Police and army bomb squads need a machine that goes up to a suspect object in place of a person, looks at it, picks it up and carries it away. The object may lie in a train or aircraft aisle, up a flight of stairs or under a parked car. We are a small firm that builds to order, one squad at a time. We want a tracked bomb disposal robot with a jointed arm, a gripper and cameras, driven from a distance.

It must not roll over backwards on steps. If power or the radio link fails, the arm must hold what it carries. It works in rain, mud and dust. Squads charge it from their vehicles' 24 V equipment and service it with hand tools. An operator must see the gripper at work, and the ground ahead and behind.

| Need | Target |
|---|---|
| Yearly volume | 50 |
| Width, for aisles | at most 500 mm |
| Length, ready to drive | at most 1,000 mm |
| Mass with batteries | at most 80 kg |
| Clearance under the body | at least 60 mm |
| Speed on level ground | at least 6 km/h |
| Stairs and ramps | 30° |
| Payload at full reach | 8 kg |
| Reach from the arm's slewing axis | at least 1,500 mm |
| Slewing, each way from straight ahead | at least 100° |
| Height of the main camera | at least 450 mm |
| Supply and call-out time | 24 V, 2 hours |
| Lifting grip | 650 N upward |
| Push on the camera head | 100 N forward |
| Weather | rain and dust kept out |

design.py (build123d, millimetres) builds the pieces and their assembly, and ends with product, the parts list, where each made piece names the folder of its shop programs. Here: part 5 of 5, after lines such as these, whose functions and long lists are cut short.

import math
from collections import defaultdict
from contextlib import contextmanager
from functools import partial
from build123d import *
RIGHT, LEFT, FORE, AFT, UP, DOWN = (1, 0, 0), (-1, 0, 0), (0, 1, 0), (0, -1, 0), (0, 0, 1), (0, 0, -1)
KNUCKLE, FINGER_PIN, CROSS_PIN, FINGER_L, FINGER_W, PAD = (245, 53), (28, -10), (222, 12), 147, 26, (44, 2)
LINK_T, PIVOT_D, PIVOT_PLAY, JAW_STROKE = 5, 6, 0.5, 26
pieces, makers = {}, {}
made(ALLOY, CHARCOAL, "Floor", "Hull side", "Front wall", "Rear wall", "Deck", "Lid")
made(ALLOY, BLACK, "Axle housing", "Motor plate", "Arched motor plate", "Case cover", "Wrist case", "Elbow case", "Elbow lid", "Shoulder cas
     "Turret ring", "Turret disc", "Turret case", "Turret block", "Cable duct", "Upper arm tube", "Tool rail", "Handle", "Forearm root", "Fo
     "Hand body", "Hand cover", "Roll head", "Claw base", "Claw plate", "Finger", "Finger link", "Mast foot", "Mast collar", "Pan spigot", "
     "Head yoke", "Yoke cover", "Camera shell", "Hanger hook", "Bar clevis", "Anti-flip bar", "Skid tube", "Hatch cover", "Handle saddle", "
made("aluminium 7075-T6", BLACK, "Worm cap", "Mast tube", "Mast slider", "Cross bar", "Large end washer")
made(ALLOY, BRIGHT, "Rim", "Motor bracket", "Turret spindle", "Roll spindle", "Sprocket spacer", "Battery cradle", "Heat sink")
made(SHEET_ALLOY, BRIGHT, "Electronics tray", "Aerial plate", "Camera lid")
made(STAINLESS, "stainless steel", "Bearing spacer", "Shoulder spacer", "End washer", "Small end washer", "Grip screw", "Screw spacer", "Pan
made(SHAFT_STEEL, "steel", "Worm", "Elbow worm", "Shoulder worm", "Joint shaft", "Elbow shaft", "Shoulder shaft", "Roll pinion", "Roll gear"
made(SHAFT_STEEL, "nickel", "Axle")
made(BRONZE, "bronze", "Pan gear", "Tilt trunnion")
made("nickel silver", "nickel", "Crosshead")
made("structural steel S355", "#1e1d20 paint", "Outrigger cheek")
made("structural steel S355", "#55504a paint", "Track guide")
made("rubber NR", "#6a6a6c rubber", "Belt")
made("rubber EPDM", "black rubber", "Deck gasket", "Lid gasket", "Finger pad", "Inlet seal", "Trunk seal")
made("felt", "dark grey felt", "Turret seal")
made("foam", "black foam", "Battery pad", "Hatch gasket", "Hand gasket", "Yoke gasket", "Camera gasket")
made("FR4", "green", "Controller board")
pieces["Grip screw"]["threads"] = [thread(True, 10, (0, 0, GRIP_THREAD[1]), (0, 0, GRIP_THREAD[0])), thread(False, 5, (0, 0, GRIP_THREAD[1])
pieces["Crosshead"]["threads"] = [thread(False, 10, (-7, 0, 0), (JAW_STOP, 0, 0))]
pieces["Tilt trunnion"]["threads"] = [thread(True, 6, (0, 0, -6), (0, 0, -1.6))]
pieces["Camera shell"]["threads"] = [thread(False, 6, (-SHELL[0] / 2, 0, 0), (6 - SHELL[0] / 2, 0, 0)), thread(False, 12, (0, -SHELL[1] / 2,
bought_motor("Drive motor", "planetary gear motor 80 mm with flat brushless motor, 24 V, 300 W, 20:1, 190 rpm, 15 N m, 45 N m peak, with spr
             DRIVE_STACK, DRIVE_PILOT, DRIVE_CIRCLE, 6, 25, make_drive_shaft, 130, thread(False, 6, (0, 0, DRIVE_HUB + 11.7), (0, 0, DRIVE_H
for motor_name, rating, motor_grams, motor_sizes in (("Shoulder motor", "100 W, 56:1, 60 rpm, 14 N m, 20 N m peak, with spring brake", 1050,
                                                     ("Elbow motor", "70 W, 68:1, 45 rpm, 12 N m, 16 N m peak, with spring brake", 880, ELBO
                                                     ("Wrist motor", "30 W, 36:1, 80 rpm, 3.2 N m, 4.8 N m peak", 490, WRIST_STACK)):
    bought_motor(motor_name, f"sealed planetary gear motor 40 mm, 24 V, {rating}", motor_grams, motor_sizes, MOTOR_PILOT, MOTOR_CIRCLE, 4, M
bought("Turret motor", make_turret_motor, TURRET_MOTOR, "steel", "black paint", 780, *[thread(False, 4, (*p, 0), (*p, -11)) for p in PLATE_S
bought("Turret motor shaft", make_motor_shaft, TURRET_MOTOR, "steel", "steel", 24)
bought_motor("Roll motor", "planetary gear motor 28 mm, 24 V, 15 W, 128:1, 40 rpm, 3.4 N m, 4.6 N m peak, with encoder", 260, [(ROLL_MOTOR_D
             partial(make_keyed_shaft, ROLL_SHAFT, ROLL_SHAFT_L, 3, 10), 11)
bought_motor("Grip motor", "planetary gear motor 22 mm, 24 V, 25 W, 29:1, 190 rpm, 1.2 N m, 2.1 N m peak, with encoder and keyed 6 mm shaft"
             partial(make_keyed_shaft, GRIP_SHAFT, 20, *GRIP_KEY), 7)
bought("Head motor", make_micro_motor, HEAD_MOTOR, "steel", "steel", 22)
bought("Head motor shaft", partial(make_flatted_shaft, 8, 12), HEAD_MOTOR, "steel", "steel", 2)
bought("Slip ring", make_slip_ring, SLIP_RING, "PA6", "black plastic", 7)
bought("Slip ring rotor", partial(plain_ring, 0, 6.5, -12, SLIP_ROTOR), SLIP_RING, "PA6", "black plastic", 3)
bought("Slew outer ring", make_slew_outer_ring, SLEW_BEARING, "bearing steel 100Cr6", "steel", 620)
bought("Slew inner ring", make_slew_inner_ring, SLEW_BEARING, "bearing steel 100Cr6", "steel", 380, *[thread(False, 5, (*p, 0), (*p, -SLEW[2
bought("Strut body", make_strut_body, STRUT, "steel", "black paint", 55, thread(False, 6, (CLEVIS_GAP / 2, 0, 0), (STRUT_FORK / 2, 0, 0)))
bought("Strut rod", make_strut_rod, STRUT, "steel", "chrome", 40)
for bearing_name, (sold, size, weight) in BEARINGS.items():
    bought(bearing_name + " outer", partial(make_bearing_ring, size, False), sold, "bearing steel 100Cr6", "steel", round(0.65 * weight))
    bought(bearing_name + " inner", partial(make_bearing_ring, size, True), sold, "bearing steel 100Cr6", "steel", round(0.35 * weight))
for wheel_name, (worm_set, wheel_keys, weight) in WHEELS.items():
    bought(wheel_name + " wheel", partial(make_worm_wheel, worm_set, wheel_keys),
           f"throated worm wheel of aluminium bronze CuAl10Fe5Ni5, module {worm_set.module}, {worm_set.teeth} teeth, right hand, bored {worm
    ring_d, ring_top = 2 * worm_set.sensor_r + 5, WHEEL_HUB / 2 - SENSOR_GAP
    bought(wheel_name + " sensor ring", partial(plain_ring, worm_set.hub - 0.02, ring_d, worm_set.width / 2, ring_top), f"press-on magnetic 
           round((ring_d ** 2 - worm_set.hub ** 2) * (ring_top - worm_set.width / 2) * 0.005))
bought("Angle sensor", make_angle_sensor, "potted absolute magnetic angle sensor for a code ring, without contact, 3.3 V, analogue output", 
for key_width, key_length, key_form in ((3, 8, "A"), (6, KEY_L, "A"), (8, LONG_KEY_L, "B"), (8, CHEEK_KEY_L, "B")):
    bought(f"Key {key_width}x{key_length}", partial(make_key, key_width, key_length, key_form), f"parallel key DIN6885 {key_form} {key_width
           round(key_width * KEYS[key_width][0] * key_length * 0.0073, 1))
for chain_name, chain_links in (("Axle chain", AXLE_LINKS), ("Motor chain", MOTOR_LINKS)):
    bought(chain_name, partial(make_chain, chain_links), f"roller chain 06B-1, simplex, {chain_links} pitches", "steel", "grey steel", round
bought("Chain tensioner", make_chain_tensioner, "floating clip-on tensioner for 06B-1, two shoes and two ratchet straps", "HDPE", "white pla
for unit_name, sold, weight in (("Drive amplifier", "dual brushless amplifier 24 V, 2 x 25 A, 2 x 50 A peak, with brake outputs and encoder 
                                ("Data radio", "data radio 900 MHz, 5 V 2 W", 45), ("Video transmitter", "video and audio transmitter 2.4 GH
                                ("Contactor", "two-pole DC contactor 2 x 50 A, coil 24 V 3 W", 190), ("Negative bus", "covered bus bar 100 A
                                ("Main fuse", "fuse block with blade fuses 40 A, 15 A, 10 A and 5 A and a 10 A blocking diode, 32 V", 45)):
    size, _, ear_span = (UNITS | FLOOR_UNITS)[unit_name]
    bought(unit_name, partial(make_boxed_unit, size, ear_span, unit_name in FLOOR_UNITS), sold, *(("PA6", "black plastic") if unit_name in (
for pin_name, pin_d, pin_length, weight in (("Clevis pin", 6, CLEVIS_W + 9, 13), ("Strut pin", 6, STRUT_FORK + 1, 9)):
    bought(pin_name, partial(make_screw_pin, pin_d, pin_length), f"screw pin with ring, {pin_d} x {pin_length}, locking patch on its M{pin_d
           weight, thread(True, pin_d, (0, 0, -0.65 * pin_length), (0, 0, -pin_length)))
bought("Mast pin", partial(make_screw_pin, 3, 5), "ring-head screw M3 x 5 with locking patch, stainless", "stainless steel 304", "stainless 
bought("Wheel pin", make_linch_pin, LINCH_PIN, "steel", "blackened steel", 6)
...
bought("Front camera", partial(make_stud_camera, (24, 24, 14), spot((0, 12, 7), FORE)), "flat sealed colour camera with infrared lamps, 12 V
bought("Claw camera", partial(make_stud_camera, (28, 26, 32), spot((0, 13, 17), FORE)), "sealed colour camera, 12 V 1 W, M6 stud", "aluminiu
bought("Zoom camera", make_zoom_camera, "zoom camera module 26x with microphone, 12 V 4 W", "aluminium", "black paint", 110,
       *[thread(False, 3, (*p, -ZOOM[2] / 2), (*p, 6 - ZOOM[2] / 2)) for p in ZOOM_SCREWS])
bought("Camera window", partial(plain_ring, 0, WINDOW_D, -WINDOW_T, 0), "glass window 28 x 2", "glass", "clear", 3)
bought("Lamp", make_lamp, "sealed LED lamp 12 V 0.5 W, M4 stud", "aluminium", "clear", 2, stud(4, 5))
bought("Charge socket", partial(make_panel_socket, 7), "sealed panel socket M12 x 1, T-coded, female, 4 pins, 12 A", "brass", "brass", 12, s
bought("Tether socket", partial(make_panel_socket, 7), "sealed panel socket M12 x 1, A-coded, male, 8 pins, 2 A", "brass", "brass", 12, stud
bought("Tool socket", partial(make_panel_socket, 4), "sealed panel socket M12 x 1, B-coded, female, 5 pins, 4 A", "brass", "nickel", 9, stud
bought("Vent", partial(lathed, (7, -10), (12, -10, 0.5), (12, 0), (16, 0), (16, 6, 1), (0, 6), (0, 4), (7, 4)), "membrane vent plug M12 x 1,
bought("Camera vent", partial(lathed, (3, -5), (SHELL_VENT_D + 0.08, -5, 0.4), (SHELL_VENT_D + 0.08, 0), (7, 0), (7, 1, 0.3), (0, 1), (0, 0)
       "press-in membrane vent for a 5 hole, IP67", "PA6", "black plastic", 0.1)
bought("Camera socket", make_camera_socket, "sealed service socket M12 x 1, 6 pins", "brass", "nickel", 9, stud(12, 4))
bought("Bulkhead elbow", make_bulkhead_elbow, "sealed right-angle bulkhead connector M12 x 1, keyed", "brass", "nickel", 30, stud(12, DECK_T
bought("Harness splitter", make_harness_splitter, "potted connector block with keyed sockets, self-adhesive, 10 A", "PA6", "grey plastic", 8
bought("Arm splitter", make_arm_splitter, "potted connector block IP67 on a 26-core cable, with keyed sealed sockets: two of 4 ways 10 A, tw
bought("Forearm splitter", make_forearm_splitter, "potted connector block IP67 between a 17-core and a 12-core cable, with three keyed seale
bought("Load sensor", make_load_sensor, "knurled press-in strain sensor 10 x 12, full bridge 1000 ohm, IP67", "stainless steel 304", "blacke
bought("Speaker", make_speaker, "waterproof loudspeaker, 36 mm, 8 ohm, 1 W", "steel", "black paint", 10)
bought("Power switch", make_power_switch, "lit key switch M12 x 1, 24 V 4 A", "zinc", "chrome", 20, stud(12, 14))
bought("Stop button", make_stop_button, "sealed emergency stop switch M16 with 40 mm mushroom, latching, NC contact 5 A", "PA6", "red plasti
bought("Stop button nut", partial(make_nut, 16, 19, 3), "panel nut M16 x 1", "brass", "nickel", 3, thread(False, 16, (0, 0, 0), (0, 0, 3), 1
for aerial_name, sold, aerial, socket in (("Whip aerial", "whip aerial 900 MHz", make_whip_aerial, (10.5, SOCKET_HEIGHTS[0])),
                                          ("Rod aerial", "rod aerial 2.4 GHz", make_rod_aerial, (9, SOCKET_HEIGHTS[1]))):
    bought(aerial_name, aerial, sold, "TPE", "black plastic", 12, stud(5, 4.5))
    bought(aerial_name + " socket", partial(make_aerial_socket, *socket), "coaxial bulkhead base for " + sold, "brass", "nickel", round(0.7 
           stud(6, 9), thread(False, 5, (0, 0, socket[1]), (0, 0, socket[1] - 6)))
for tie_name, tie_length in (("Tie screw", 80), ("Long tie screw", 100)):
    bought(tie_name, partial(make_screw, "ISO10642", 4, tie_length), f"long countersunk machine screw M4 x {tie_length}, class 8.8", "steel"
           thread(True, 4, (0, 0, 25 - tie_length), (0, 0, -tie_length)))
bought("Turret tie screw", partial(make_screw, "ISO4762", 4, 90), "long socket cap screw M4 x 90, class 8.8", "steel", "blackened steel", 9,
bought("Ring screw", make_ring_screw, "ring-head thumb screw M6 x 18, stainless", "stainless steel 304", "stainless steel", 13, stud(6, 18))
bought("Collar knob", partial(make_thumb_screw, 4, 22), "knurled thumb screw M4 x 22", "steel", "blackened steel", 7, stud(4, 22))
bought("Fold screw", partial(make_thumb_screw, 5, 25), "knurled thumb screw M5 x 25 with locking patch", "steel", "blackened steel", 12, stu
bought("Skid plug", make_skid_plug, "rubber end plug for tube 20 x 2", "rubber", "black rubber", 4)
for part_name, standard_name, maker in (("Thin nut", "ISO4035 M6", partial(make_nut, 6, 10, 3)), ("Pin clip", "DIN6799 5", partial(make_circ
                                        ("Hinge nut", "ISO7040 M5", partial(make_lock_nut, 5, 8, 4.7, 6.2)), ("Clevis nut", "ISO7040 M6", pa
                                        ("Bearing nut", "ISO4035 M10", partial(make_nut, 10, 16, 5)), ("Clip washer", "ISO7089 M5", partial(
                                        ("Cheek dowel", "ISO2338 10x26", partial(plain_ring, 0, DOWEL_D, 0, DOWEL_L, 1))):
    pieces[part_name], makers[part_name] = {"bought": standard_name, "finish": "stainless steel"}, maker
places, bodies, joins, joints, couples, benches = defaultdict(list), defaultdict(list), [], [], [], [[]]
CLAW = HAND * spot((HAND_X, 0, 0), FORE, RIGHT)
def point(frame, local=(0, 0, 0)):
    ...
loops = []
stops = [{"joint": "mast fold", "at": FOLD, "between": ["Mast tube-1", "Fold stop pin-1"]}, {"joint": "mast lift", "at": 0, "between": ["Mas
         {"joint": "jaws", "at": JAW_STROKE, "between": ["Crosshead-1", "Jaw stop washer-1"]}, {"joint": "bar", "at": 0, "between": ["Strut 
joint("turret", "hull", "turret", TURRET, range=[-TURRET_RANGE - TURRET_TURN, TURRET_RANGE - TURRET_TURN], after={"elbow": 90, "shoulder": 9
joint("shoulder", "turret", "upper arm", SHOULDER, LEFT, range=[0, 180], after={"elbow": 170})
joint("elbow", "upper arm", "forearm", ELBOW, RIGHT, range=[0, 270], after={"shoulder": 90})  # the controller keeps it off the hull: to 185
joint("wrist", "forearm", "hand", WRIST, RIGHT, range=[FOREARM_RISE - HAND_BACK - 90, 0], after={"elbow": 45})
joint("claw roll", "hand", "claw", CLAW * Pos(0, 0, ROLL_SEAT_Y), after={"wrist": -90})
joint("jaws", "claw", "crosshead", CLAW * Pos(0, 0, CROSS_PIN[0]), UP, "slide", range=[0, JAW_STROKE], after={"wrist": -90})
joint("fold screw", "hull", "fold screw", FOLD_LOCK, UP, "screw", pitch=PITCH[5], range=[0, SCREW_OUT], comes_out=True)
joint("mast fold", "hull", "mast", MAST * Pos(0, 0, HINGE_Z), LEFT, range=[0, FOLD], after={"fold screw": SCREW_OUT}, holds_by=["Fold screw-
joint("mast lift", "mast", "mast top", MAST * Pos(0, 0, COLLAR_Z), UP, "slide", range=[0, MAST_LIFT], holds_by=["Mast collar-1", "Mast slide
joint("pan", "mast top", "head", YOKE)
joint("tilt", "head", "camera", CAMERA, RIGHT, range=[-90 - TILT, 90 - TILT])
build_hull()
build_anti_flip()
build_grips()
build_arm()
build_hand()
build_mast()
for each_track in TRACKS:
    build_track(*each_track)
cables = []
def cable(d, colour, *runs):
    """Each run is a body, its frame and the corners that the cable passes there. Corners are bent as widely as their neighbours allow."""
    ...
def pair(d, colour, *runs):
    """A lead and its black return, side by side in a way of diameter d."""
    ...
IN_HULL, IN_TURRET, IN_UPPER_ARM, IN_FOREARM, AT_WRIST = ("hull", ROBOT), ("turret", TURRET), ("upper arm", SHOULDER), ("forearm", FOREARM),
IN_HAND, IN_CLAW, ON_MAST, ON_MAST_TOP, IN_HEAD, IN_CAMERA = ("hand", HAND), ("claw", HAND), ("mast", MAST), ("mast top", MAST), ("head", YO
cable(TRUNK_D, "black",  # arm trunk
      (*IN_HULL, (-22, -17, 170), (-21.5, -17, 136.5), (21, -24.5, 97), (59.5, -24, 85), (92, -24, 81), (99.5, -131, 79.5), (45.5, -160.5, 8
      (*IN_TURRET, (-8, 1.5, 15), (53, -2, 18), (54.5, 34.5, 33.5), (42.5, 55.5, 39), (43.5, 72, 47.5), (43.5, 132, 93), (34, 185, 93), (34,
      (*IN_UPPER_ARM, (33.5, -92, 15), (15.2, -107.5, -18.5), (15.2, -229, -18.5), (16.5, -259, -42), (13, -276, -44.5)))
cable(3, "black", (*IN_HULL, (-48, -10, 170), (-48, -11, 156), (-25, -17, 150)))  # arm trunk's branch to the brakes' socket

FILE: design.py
cable(6.5, "black",  # forearm trunk
      (*IN_UPPER_ARM, (-8, -310, -42.5), (-8.5, -326.5, -42.5), (-35, -354.5, -49.5), (-35, -415, -94.5), (-35, -474, -95)),
      (*IN_FOREARM, (-35, -33, 34), (-35, 35, 34), (-35, 90, 18), (-35, 178, 10), (-49.5, 191.5, 10), (-48.5, 260, 4), (-48.5, 314, 4)))
cable(6, "black",  # hand trunk
      (*IN_FOREARM, (-48.5, 350, 0), (-51, 376.5, 0), (-55, 414, -37.5)),
      (*AT_WRIST, (-45, -23, -40), (36, -28, -42), (31, 26, -36)),
      (*IN_HAND, (34, -29, -32.5), (27.5, 30, -26.5), (39, 43.5, -11.5), (58, 44, -15)))
cable(10, "black",  # whip aerial's lead, sleeved
      (*IN_HULL, (-121, -130, 181), (-121, -205, 183)),
      (*ON_MAST, (10, 0, 230), (21, 16, 302)),
      (*ON_MAST_TOP, (-9, 11, 337), (-14, 6, 368), (-58, 0, 381), (-65, 0, 404)))
cable(10, "black",  # rod aerial's lead, sleeved
      (*IN_HULL, (-106, -105, 181), (-109, -185, 183), (-104, -235, 205)),
      (*ON_MAST, (24, 2, 218), (22, 0, 305)),
      (*ON_MAST_TOP, (11, -6, 328), (12, -14, 358), (26, -42, 381), (27, -47, 404)))
cable(5, "red", (*IN_HULL, (7.5, 135.3, 174), (-7.5, 135.3, 174)))  # battery link
cable(5, "red", (*IN_HULL, (52.5, 140.3, 174), (54, 159, 181), (73, 160, 182)))  # battery to fuse block
cable(5, "black", (*IN_HULL, (-52.5, 130.3, 174), (-52.5, 113.5, 175), (-64, 110, 145.5), (-80.5, 88.5, 155), (-78, 37.5, 156.5), (-50, 8, 135), (-46, 4, 95)))  # battery to negative bus
cable(5, "red", (*IN_HULL, (84, 142, 183), (84, 106.5, 184), (17, 62, 186), (14.5, 8.5, 186), (21.5, -26.5, 182), (21.5, -19.5, 142), (24, -10, 121)))  # 40 A fuse to contactor
cable(3, "red", (*IN_HULL, (79.5, 142, 183), (78, 111, 184), (11, 65, 185), (10.5, 0, 185.5), (13.5, -28.5, 184.5), (28, -28, 158.5), (18, 0.5, 141), (18, 4, 121)))  # 15 A fuse to contactor
cable(5, "red", (*IN_HULL, (42, -10, 121), (42, -12, 138), (33, -20, 158), (33, -21, 180), (33, -4, 180)))  # contactor to amplifier
cable(6, "orange", (*IN_HULL, (64, -4, 180), (63, -24, 178), (60, -24, 132), (17, 25, 148), (-31, 11, 137), (-59, 20, 116), (-66, 27, 116)))  # right drive
cable(6, "orange", (*IN_HULL, (76, -4, 180), (76, -26, 180), (71, -26, 150), (68, -31, 138)))  # left drive
cable(3, "grey", (*IN_HULL, (44, -4, 180), (44, -21, 180), (46, -20, 156), (40, 24, 157), (-50, 26, 150), (-68, 37, 147)))  # right drive's brake and encoder
cable(3, "grey", (*IN_HULL, (83, -4, 180), (83, -20, 180), (79.5, -19.5, 153.5), (70, -41, 151)))  # left drive's brake and encoder
cable(2.5, "red", (*IN_HULL, (76.5, 142, 183), (75, 111.5, 184.5), (3.5, 70, 186.5), (3.5, -5.5, 180), (12, -30, 181), (25, -25.5, 159), (-20.5, -6, 144), (-20, -2, 170)))  # 5 A fuse to board
cable(3, "red", (*IN_HULL, (38, 0, 121), (36, 0, 143), (-10, -2, 146), (-12, -2, 170)))  # contactor to the board's motor rail
cable(2, "grey", (*IN_HULL, (46, 8, 121), (44, 8, 155), (-14, 6, 156), (-16, 0, 170)))  # contactor's coil
cable(4, "black", (*IN_HULL, (-16, -8, 170), (-20, -8, 155), (-41, -3, 123), (-36, -4, 95)))  # board's return
cable(5, "black", (*IN_HULL, (-16, -5, 95), (-15, -7, 128), (20, -22, 130), (52, -24, 140), (54, -21, 180), (54, -4, 180)))  # negative bus to amplifier
cable(3, "grey", (*IN_HULL, (2, 22, 174), (13, 23, 179), (22, 22, 180)))  # amplifier's port
cable(3, "grey", (*IN_HULL, (2, 63, 173.5), (22, 63, 175)))  # data radio
cable(4, "grey", (*IN_HULL, (2, 88, 174), (22, 90, 175)))  # video transmitter
cable(2, "grey", (*IN_HULL, (46, -25, 181), (46, -17, 184), (15, -14, 185), (2, -10, 173)))  # key switch
cable(2, "yellow", (*IN_HULL, (-86, 240, 165), (-86, 240, 154), (-76, 135, 160), (-72, 114, 174), (-72, 97, 173)))  # stop button
cable(2, "yellow", (*IN_HULL, (-78, 240, 178), (78, 240, 178)))  # second stop button, in series
cable(2.5, "grey", (*IN_HULL, (-16, 258, 185), (-16, 256, 174), (62, 250, 173), (72, 218, 174), (96, 200, 176), (97, 96, 175), (88, 96, 175)))  # front camera
pair(2.5, "grey", (*IN_HULL, (-92, 272.5, 130), (-92, 261.5, 130), (-93, 259.5, 155.5), (-94, 150.5, 158), (-92, 118.5, 161), (-83.5, 108.5, 173.5), (-84, 97, 173)))  # speaker
cable(3, "grey", (*IN_HULL, (-60.5, -19, 170), (-60.5, -19.5, 110), (-64, -14, 82), (-84, -18, 80), (-84, -190, 80), (52, -236, 82), (54, -240, 113)))  # turret motor
cable(2, "blue", (*IN_HULL, (-46, -17, 170), (-44.5, -22.5, 106.5), (-20, -31, 79.5), (79.5, -39.5, 79.5), (81.5, -141.5, 85.5), (40, -196, 85), (0, -198, 88), (0, -198, 107)))  # turret sensor
pair(2.5, "white",  # turret lamps
     (*IN_HULL, (-54, -17, 170), (-55, -20, 115), (-64, -18, 86), (-80, -20, 83), (-80, -140, 83), (-6, -157, 90), (-4, -156, 150.5)),
     (*IN_TURRET, (0, 8, -20), (0, 9, 12), (-7, 35, 17), (-8, 57, 17)))
pair(2.5, "white", (*IN_TURRET, (-7.5, 57, 16), (-10.5, 43, 20.5), (10.5, 37.5, 19.5), (8, 57, 17)))  # second turret lamp
cable(2, "black",  # load sensors
      (*IN_HULL, (-81, -17, 170), (-80, -17, 153), (-64, -17, 148), (-64.5, -21.5, 86.5), (-81, -18, 78), (-79.5, -130, 77.5), (3, -154, 84), (4, -155, 150)),
      (*IN_TURRET, (4, 9, -20), (3, 10, 6), (0, 40, 7), (0, 78, 7), (12, 79, 23), (26, 79, 23)))
cable(2, "black", (*IN_TURRET, (-26, 82, 25), (26, 82, 25)))  # second load sensor
cable(3, "grey", (*IN_HULL, (-40, -2, 170), (-40, -6, 125), (-62, -9, 88), (-92, -16, 79), (-93, -205, 82), (24, -261, 85), (24, -261, 142), (24, -271, 142)))  # tether socket
cable(2.5, "red", (*IN_HULL, (81, 182, 183), (82, 205, 183), (92, 207, 156), (122, 190, 154), (126, -215, 153), (100, -262, 154), (3, -262, 144), (3, -271, 144)))  # charge socket to 10 A fuse
cable(2.5, "black",  # charge socket's return
      (*IN_HULL, (-28, 4, 95), (-25, 2, 116), (-1, 23, 105), (10, 27, 80), (62, 18, 78), (104, 1, 79), (106, -200, 80), (50, -268, 78), (3, -262, 80), (3, -262, 140), (3, -271, 140)))
cable(2.5, "brown",  # data aerial
      (*IN_HULL, (88, 62, 175), (98, 62, 175), (94, -11, 175), (83.5, -10.5, 155), (59, -31.5, 156), (-59, -31, 160), (-121.5, -30, 158.5), (-120.5, -108.5, 153), (-121, -110, 165)))
cable(2.5, "brown",  # video aerial
      (*IN_HULL, (88, 88, 175), (99, 87, 178), (95.5, -20, 178), (94, -21.5, 149.5), (54, -38, 163), (-61, -36.5, 163.5), (-105.5, -37.5, 153.5), (-101, -89, 154), (-106, -85, 165)))
cable(5, "grey", (*IN_HULL, (-70, -2, 170), (-72, -2, 152), (-90, -22, 152), (-92, -60, 149), (-88, -62, 165)))  # mast lead, in the hull
cable(5, "black",  # mast lead, up to the slip ring
      (*IN_HULL, (-90, -82, 182), (-93.5, -112.5, 187), (-103, -160, 192.5)),
      (*ON_MAST, (20, 70, 206), (29, 12, 227), (24, 8, 307)),
      (*ON_MAST_TOP, (3.5, 12, 335), (0, 10, 366), (0, 0, 385), (0, 0, 429)))
cable(2.5, "black",  # rear camera
      (*IN_HULL, (-86, -82, 180), (-90, -115, 178), (-99, -160, 177), (-101, -200, 190)),
      (*ON_MAST, (27, 40, 205), (22, -5, 225), (2, -22, 250), (0, -25, 268.5)))
cable(4, "grey", (*IN_UPPER_ARM, (8, -285, -45), (8, -285, -70), (8, -243.5, -70)))  # shoulder motor and its brake
cable(2, "black",  # shoulder sensor
      (*IN_UPPER_ARM, (6, -305, -45), (6, -305, -64), (18, -280, -64), (16, -243, -41), (16, -223, -29.5), (18, -90.5, -27.5), (23, -66, -20), (24, -60, 4), (30, -51.5, 9.5), (27.5, -39.5, 5), (25, -36, 2)))
cable(4, "black", (*IN_UPPER_ARM, (-8, -285, -45), (-8, -285, -72), (-14, -252.5, -72), (-14, -252.5, -22)))  # elbow motor and its brake
cable(2, "black", (*IN_UPPER_ARM, (-6, -305, -45), (-6, -305, -63), (0, -336, -61), (11, -348.5, -61), (33, -348.5, -61), (33.5, -357, -61), (32.5, -410, -61), (25, -410, -61)))  # elbow sensor
cable(4, "black",  # wrist motor
      (*IN_FOREARM, (-55.5, 341, 8), (-58, 356, 8), (-53.5, 415, 8), (-53.5, 415, 38)),
      (*AT_WRIST, (-40, -60, 38), (-29, -35, 40), (-27, 102, 40), (-16, 122, 40)))
cable(2.5, "grey", (*IN_FOREARM, (-55, 321, -6), (-57, 305, -8), (-50, 172, -12), (-62, 172, -12)))  # tool socket
cable(2, "black",  # wrist sensor
      (*IN_FOREARM, (-54.5, 341, -8), (-58, 356, -6), (-58, 400, -3.5), (-53.5, 425, -7.5), (-53.5, 425, -33), (-55, 434.5, -33.5)),
      (*AT_WRIST, (-58, -50, -36), (-47, -9.5, -45), (28, -2, -44), (29, 22, -20), (35, 26, 0), (25, 25, 0)))
cable(2, "grey", (*IN_HAND, (74, 44, -13), (84, 44, -12), (82, 40, 4), (66, 38, 0), (66, 50, 0)))  # grip slip ring
cable(1, "grey", (*IN_CLAW, (69.2, 76, 0), (74, 78, 0), (74, 87, 0)))  # grip motor
cable(2, "grey", (*IN_HAND, (74, 39, -17), (87, 38, -16), (84, 33, 18), (68, 33, 24), (66, 42, 25)))  # roll motor
cable(1.6, "grey", (*IN_HAND, (74, 49, -14), (84, 50, -13), (83, 53, 31), (82, 113, 29.5), (78.5, 131, 28.5), (75, 131.5, 37), (68, 135, 38.5)))  # claw camera
pair(2.5, "white", (*IN_HAND, (74, 49, -19), (87, 52, -18), (87.5, 55.5, 24), (82, 112.5, 27), (79, 135, 26.5), (79, 169, 27)))  # claw lamp
cable(2.4, "grey", (*IN_HEAD, (0, 3.2, 19), (0, 8.6, 19)))  # pan motor
cable(2.4, "grey", (*IN_HEAD, (3.2, 0, 18.5), (27, 0, 17.5), (35, 0, 24), (33, 0, 42)))  # tilt motor
cable(2.4, "grey",  # zoom camera
      (*IN_HEAD, (-3.2, 0, 18.5), (-37, 0, 15.5), (-37, 0, 75.5), (-29, 0, 75)),
      (*IN_CAMERA, (-14, 0, 0)))
pair(2.5, "white", (*IN_HEAD, (3.2, 0, 13), (19, 2, 12), (19, 23, 11)))  # right head lamp
pair(2.5, "white", (*IN_HEAD, (-3.2, 0, 13), (-19, 2, 11), (-19, 23, 11)))  # left head lamp
cable(2, "grey", (*IN_CAMERA, (0, -21, 0), (0, -25, 0)))  # camera's service socket

def copies(piece):
    shape = makers[piece]()
    return [place * shape for place in places[piece]]


if __name__ == "__main__":
    assembly = Compound(children=[
        *copies("Floor"),  # Floor
        *copies("Battery cradle"),  # Battery cradle
        *copies("Cradle liner"),  # Cradle liner
        *copies("Button screw M4x14"),  # Button screw M4x14
        *copies("Contactor"),  # Contactor
        *copies("Cap screw M3x8"),  # Cap screw M3x8
        *copies("Negative bus"),  # Negative bus
        *copies("Hull side"),  # Hull side
        *copies("Axle housing"),  # Axle housing
        *copies("Axle"),  # Axle
        *copies("Axle bearing outer"),  # Axle bearing outer
        *copies("Axle bearing inner"),  # Axle bearing inner
        *copies("Bearing spacer"),  # Bearing spacer
        *copies("Housing circlip"),  # Housing circlip
        *copies("Axle seal"),  # Axle seal
        *copies("Cap screw M5x14"),  # Cap screw M5x14
        *copies("Key 6x25"),  # Key 6x25
        *copies("Sprocket spacer"),  # Sprocket spacer
        *copies("Sprocket"),  # Sprocket
        *copies("Small end washer"),  # Small end washer
        *copies("Countersunk screw M6x16"),  # Countersunk screw M6x16
        *copies("Countersunk screw M4x16"),  # Countersunk screw M4x16
        *copies("Drive motor"),  # Drive motor
        *copies("Drive motor shaft"),  # Drive motor shaft
        *copies("Motor bracket"),  # Motor bracket
        *copies("Countersunk screw M6x20"),  # Countersunk screw M6x20
        *copies("Countersunk screw M5x14"),  # Countersunk screw M5x14
        *copies("Chain tensioner"),  # Chain tensioner
        *copies("Axle chain"),  # Axle chain
        *copies("Motor chain"),  # Motor chain
        *copies("Front wall"),  # Front wall
        *copies("Countersunk screw M4x20"),  # Countersunk screw M4x20
        *copies("Rear wall"),  # Rear wall
        *copies("Speaker"),  # Speaker
        *copies("Charge socket"),  # Charge socket
        *copies("Tether socket"),  # Tether socket
        *copies("Deck gasket"),  # Deck gasket
        *copies("Deck"),  # Deck
        *copies("Turret ring"),  # Turret ring
        *copies("Countersunk screw M6x14"),  # Countersunk screw M6x14
        *copies("Slew outer ring"),  # Slew outer ring
        *copies("Slew inner ring"),  # Slew inner ring
        *copies("Cap screw M5x18"),  # Cap screw M5x18
        *copies("Turret seal"),  # Turret seal
        *copies("Turret spindle"),  # Turret spindle
        *copies("Turret disc"),  # Turret disc
        *copies("Countersunk screw M5x20"),  # Countersunk screw M5x20
        *copies("Cap screw M6x12"),  # Cap screw M6x12
        *copies("Turret wheel"),  # Turret wheel
        *copies("Turret sensor ring"),  # Turret sensor ring
        *copies("Turret circlip"),  # Turret circlip
        *copies("Turret case"),  # Turret case
        *copies("Cap screw M5x50"),  # Cap screw M5x50
        *copies("Worm"),  # Worm
        *copies("Worm bearing outer"),  # Worm bearing outer
        *copies("Worm bearing inner"),  # Worm bearing inner
        *copies("Worm shim"),  # Worm shim
        *copies("Turret motor"),  # Turret motor
        *copies("Turret motor shaft"),  # Turret motor shaft
        *copies("Motor plate"),  # Motor plate
        *copies("Worm cap"),  # Worm cap
        *copies("Turret tie screw"),  # Turret tie screw
        *copies("Angle sensor"),  # Angle sensor
        *copies("Countersunk screw M3x10"),  # Countersunk screw M3x10
        *copies("Electronics tray"),  # Electronics tray
        *copies("Button screw M4x8"),  # Button screw M4x8
        *copies("Drive amplifier"),  # Drive amplifier
        *copies("Cap screw M3x6"),  # Cap screw M3x6
        *copies("Data radio"),  # Data radio
        *copies("Video transmitter"),  # Video transmitter
        *copies("Main fuse"),  # Main fuse
        *copies("Board standoff"),  # Board standoff
        *copies("Heat sink"),  # Heat sink
        *copies("Countersunk screw M3x8"),  # Countersunk screw M3x8
        *copies("Thermal pad"),  # Thermal pad
        *copies("Bulkhead elbow"),  # Bulkhead elbow
        *copies("Controller board"),  # Controller board
        *copies("Button screw M3x5"),  # Button screw M3x5
        *copies("Battery"),  # Battery
        *copies("Lid gasket"),  # Lid gasket
        *copies("Lid"),  # Lid
        *copies("Battery pad"),  # Battery pad
        *copies("Front camera"),  # Front camera
        *copies("Thin nut"),  # Thin nut
        *copies("Power switch"),  # Power switch
        *copies("Stop button"),  # Stop button
        *copies("Stop button nut"),  # Stop button nut
        *copies("Vent"),  # Vent
        *copies("Countersunk screw M4x25"),  # Countersunk screw M4x25
        *copies("Hanger hook"),  # Hanger hook
        *copies("Cap screw M6x14"),  # Cap screw M6x14
        *copies("Cross bar"),  # Cross bar
        *copies("Bar clevis"),  # Bar clevis
        *copies("Anti-flip bar"),  # Anti-flip bar
        *copies("Skid tube"),  # Skid tube
        *copies("Skid plug"),  # Skid plug
        *copies("Strut body"),  # Strut body
        *copies("Strut rod"),  # Strut rod
        *copies("Clevis pin"),  # Clevis pin
        *copies("Clevis nut"),  # Clevis nut
        *copies("Strut pin"),  # Strut pin
        *copies("Ring screw"),  # Ring screw
        *copies("Front grip"),  # Front grip
        *copies("Cap screw M6x30"),  # Cap screw M6x30
        *copies("Rear grip"),  # Rear grip
        *copies("Turret block"),  # Turret block
        *copies("Turret bush"),  # Turret bush
        *copies("Countersunk screw M6x35"),  # Countersunk screw M6x35
        *copies("Lamp"),  # Lamp
        *copies("Thin lead bush"),  # Thin lead bush
        *copies("Upper arm tube"),  # Upper arm tube
        *copies("Handle saddle"),  # Handle saddle
        *copies("Arm splitter"),  # Arm splitter
        *copies("Cap screw M4x25"),  # Cap screw M4x25
        *copies("Shoulder case"),  # Shoulder case
        *copies("Shoulder shaft"),  # Shoulder shaft
        *copies("Shoulder bearing outer"),  # Shoulder bearing outer
        *copies("Shoulder bearing inner"),  # Shoulder bearing inner
        *copies("Key 8x28"),  # Key 8x28
        *copies("Shoulder wheel"),  # Shoulder wheel
        *copies("Shoulder sensor ring"),  # Shoulder sensor ring
        *copies("Shoulder lid"),  # Shoulder lid
        *copies("Shoulder worm"),  # Shoulder worm
        *copies("Taper bearing outer"),  # Taper bearing outer
        *copies("Taper bearing inner"),  # Taper bearing inner
        *copies("Taper shim"),  # Taper shim
        *copies("Shoulder motor"),  # Shoulder motor
        *copies("Shoulder motor shaft"),  # Shoulder motor shaft
        *copies("Countersunk screw M4x12"),  # Countersunk screw M4x12
        *copies("Button screw M4x10"),  # Button screw M4x10
        *copies("Cap screw M4x14"),  # Cap screw M4x14
        *copies("Shoulder spacer"),  # Shoulder spacer
        *copies("Key 8x14"),  # Key 8x14
        *copies("Button screw M5x12"),  # Button screw M5x12
        *copies("Elbow case"),  # Elbow case
        *copies("Elbow shaft"),  # Elbow shaft
        *copies("Elbow wheel"),  # Elbow wheel
        *copies("Elbow sensor ring"),  # Elbow sensor ring
        *copies("Elbow lid"),  # Elbow lid
        *copies("Elbow worm"),  # Elbow worm
        *copies("Elbow motor"),  # Elbow motor
        *copies("Elbow motor shaft"),  # Elbow motor shaft
        *copies("Arched motor plate"),  # Arched motor plate
        *copies("Case cover"),  # Case cover
        *copies("Long tie screw"),  # Long tie screw
        *copies("Button screw M3x10"),  # Button screw M3x10
        *copies("Large end washer"),  # Large end washer
        *copies("Inlet seal"),  # Inlet seal
        *copies("Trunk seal"),  # Trunk seal
        *copies("Motor lead bush"),  # Motor lead bush
        *copies("Hatch gasket"),  # Hatch gasket
        *copies("Hatch cover"),  # Hatch cover
        *copies("Countersunk screw M3x6"),  # Countersunk screw M3x6
        *copies("Tool rail"),  # Tool rail
        *copies("Cap screw M3x12"),  # Cap screw M3x12
        *copies("Handle"),  # Handle
        *copies("Cable tie"),  # Cable tie
        *copies("Outrigger cheek"),  # Outrigger cheek
        *copies("Load sensor"),  # Load sensor
        *copies("Cheek dowel"),  # Cheek dowel
        *copies("Button screw M8x25"),  # Button screw M8x25
        *copies("Cable duct"),  # Cable duct
        *copies("Button screw M5x35"),  # Button screw M5x35
        *copies("Button screw M5x6"),  # Button screw M5x6
        *copies("Clip washer"),  # Clip washer
        *copies("P-clip band"),  # P-clip band
        *copies("P-clip liner"),  # P-clip liner
        *copies("Forearm root"),  # Forearm root
        *copies("Forearm tube"),  # Forearm tube
        *copies("Wrist case"),  # Wrist case
        *copies("Joint shaft"),  # Joint shaft
        *copies("Joint bearing outer"),  # Joint bearing outer
        *copies("Joint bearing inner"),  # Joint bearing inner
        *copies("Joint wheel"),  # Joint wheel
        *copies("Joint sensor ring"),  # Joint sensor ring
        *copies("Forearm end"),  # Forearm end
        *copies("Wrist motor"),  # Wrist motor
        *copies("Wrist motor shaft"),  # Wrist motor shaft
        *copies("Tie screw"),  # Tie screw
        *copies("Side rail"),  # Side rail
        *copies("Tool socket"),  # Tool socket
        *copies("Forearm splitter"),  # Forearm splitter
        *copies("Hand body"),  # Hand body
        *copies("Hand bush"),  # Hand bush
        *copies("Slip ring"),  # Slip ring
        *copies("Slip ring rotor"),  # Slip ring rotor
        *copies("Roll motor"),  # Roll motor
        *copies("Roll motor shaft"),  # Roll motor shaft
        *copies("Harness splitter"),  # Harness splitter
        *copies("Cap screw M3x14"),  # Cap screw M3x14
        *copies("Roll pinion"),  # Roll pinion
        *copies("Roll head"),  # Roll head
        *copies("Pinion bush"),  # Pinion bush
        *copies("Roll bearing outer"),  # Roll bearing outer
        *copies("Roll bearing inner"),  # Roll bearing inner
        *copies("Roll spindle"),  # Roll spindle
        *copies("Grip motor"),  # Grip motor
        *copies("Grip motor shaft"),  # Grip motor shaft
        *copies("Cap screw M2x8"),  # Cap screw M2x8
        *copies("Grip screw"),  # Grip screw
        *copies("Key 3x8"),  # Key 3x8
        *copies("Roll gear"),  # Roll gear
        *copies("Roll circlip"),  # Roll circlip
        *copies("Countersunk screw M4x55"),  # Countersunk screw M4x55
        *copies("Claw camera"),  # Claw camera
        *copies("Claw base"),  # Claw base
        *copies("Screw bearing outer"),  # Screw bearing outer
        *copies("Screw bearing inner"),  # Screw bearing inner
        *copies("Screw spacer"),  # Screw spacer
        *copies("Bearing nut"),  # Bearing nut
        *copies("Crosshead"),  # Crosshead
        *copies("Jaw stop washer"),  # Jaw stop washer
        *copies("Claw plate"),  # Claw plate
        *copies("Button screw M4x16"),  # Button screw M4x16
        *copies("Finger"),  # Finger
        *copies("Finger pad"),  # Finger pad
        *copies("Pivot pin"),  # Pivot pin
        *copies("Pin clip"),  # Pin clip
        *copies("Finger link"),  # Finger link
        *copies("End washer"),  # End washer
        *copies("Hand cover"),  # Hand cover
        *copies("Hand gasket"),  # Hand gasket
        *copies("Mast foot"),  # Mast foot
        *copies("Fold stop pin"),  # Fold stop pin
        *copies("Mast tube"),  # Mast tube
        *copies("Button screw M5x30"),  # Button screw M5x30
        *copies("Hinge nut"),  # Hinge nut
        *copies("Fold screw"),  # Fold screw
        *copies("Mast collar"),  # Mast collar
        *copies("Cap screw M4x22"),  # Cap screw M4x22
        *copies("Rear camera"),  # Rear camera
        *copies("Mast slider"),  # Mast slider
        *copies("Button screw M3x8"),  # Button screw M3x8
        *copies("Collar knob"),  # Collar knob
        *copies("Countersunk screw M5x16"),  # Countersunk screw M5x16
        *copies("Pan spigot"),  # Pan spigot
        *copies("Pan neck"),  # Pan neck
        *copies("Pan bearing outer"),  # Pan bearing outer
        *copies("Pan bearing inner"),  # Pan bearing inner
        *copies("Pan gear"),  # Pan gear
        *copies("Head yoke"),  # Head yoke
        *copies("Yoke bush"),  # Yoke bush
        *copies("Head motor"),  # Head motor
        *copies("Head motor shaft"),  # Head motor shaft
        *copies("Pan pinion"),  # Pan pinion
        *copies("Set screw M3x3"),  # Set screw M3x3
        *copies("Cap screw M2x14"),  # Cap screw M2x14
        *copies("Camera shell"),  # Camera shell
        *copies("Zoom camera"),  # Zoom camera
        *copies("Camera window"),  # Camera window
        *copies("Camera socket"),  # Camera socket
        *copies("Camera vent"),  # Camera vent
        *copies("Tilt seal"),  # Tilt seal
        *copies("Tilt trunnion"),  # Tilt trunnion
        *copies("Cap screw M2x10"),  # Cap screw M2x10
        *copies("Set screw M3x16"),  # Set screw M3x16
        *copies("Camera gasket"),  # Camera gasket
        *copies("Camera lid"),  # Camera lid
        *copies("Yoke gasket"),  # Yoke gasket
        *copies("Yoke cover"),  # Yoke cover
        *copies("Aerial plate"),  # Aerial plate
        *copies("Button screw M3x6"),  # Button screw M3x6
        *copies("Whip aerial socket"),  # Whip aerial socket
        *copies("Whip aerial"),  # Whip aerial
        *copies("Rod aerial socket"),  # Rod aerial socket
        *copies("Rod aerial"),  # Rod aerial
        *copies("Mast pin"),  # Mast pin
        *copies("Rim"),  # Rim
        *copies("Tyre"),  # Tyre
        *copies("Belt cord"),  # Belt cord
        *copies("Belt"),  # Belt
        *copies("Track guide"),  # Track guide
        *copies("Track rivet"),  # Track rivet
        *copies("Wheel pin"),  # Wheel pin
        *copies("Wheel pin ring"),  # Wheel pin ring
    ])

    product = {
        "name": "Tracked bomb disposal robot",
        "yearly": 50,
        "pieces": pieces,
        "bodies": bodies,
        "joins": joins,
        "joints": joints,
        "loops": loops,
        "couples": couples,
        "stops": stops,
        # Worm stages pass 50% (module 3) or 42% (module 2) of the gear motor's torque times their ratio, spur and chain stages 95%, the M10 screw 27%.
        "drives": [
            {"joint": "right track", "by": ["Drive motor-1", "Drive motor shaft-1"], "rated": 14, "peak": 42, "speed": 1140, "brake": True},
            {"joint": "left track", "by": ["Drive motor-2", "Drive motor shaft-2"], "rated": 14, "peak": 42, "speed": 1140, "brake": True},
            {"joint": "turret", "by": ["Turret motor-1", "Turret motor shaft-1"], "rated": 45, "peak": 68, "speed": 18},
            {"joint": "shoulder", "by": ["Shoulder motor-1", "Shoulder motor shaft-1"], "rated": 210, "peak": 300, "speed": 12, "brake": True},
            {"joint": "elbow", "by": ["Elbow motor-1", "Elbow motor shaft-1"], "rated": 144, "peak": 192, "speed": 11.2, "brake": True},
            {"joint": "wrist", "by": ["Wrist motor-1", "Wrist motor shaft-1"], "rated": 37, "peak": 56, "speed": 17},
            {"joint": "claw roll", "by": ["Roll motor-1", "Roll motor shaft-1"], "rated": 8.9, "peak": 12, "speed": 86},
            {"joint": "jaws", "by": ["Grip motor-1", "Grip motor shaft-1"], "rated": 1350, "peak": 2300, "speed": 4.7},
            {"joint": "pan", "by": ["Head motor-1", "Head motor shaft-1"], "rated": 0.75, "peak": 1.2, "speed": 48},
            {"joint": "tilt", "by": ["Head motor-2", "Head motor shaft-2"], "rated": 0.4, "peak": 0.65, "speed": 96},
        ],
        "tools": [{"on": "Claw base-1", "at": point(CLAW, (0, 0, KNUCKLE[0] + FINGER_L - PAD[0] / 2)), "payload_kg": 8}],
        "cables": cables,
        "order": benches[0],
        "show": [
            {"move": {"right track": 360, "left track": 360, "pan": -30, "tilt": -35}, "seconds": 1},
            {"move": {"shoulder": 70, "elbow": 75, "wrist": -120}, "seconds": 1.3},
            {"move": {"shoulder": 140, "elbow": 95, "wrist": -152, "claw roll": 90, "jaws": JAW_STROKE, "pan": 0}, "seconds": 1.3},
            {"move": {"jaws": 6}, "seconds": 0.7},
            {"move": {"shoulder": 95, "elbow": 100, "wrist": -170}, "seconds": 1},
            {"move": {"turret": -60, "pan": -55, "claw roll": 180}, "seconds": 1.2},
        ],
        "spec": {"grams": 64000, "size": [870, 440, None], "volts": 24, "run_hours": 2,
                 "loads": [{"on": "Handle-1", "newtons": 650, "way": list(UP)}, {"on": "Head yoke-1", "newtons": 100, "way": list(FORE)}]},
    }
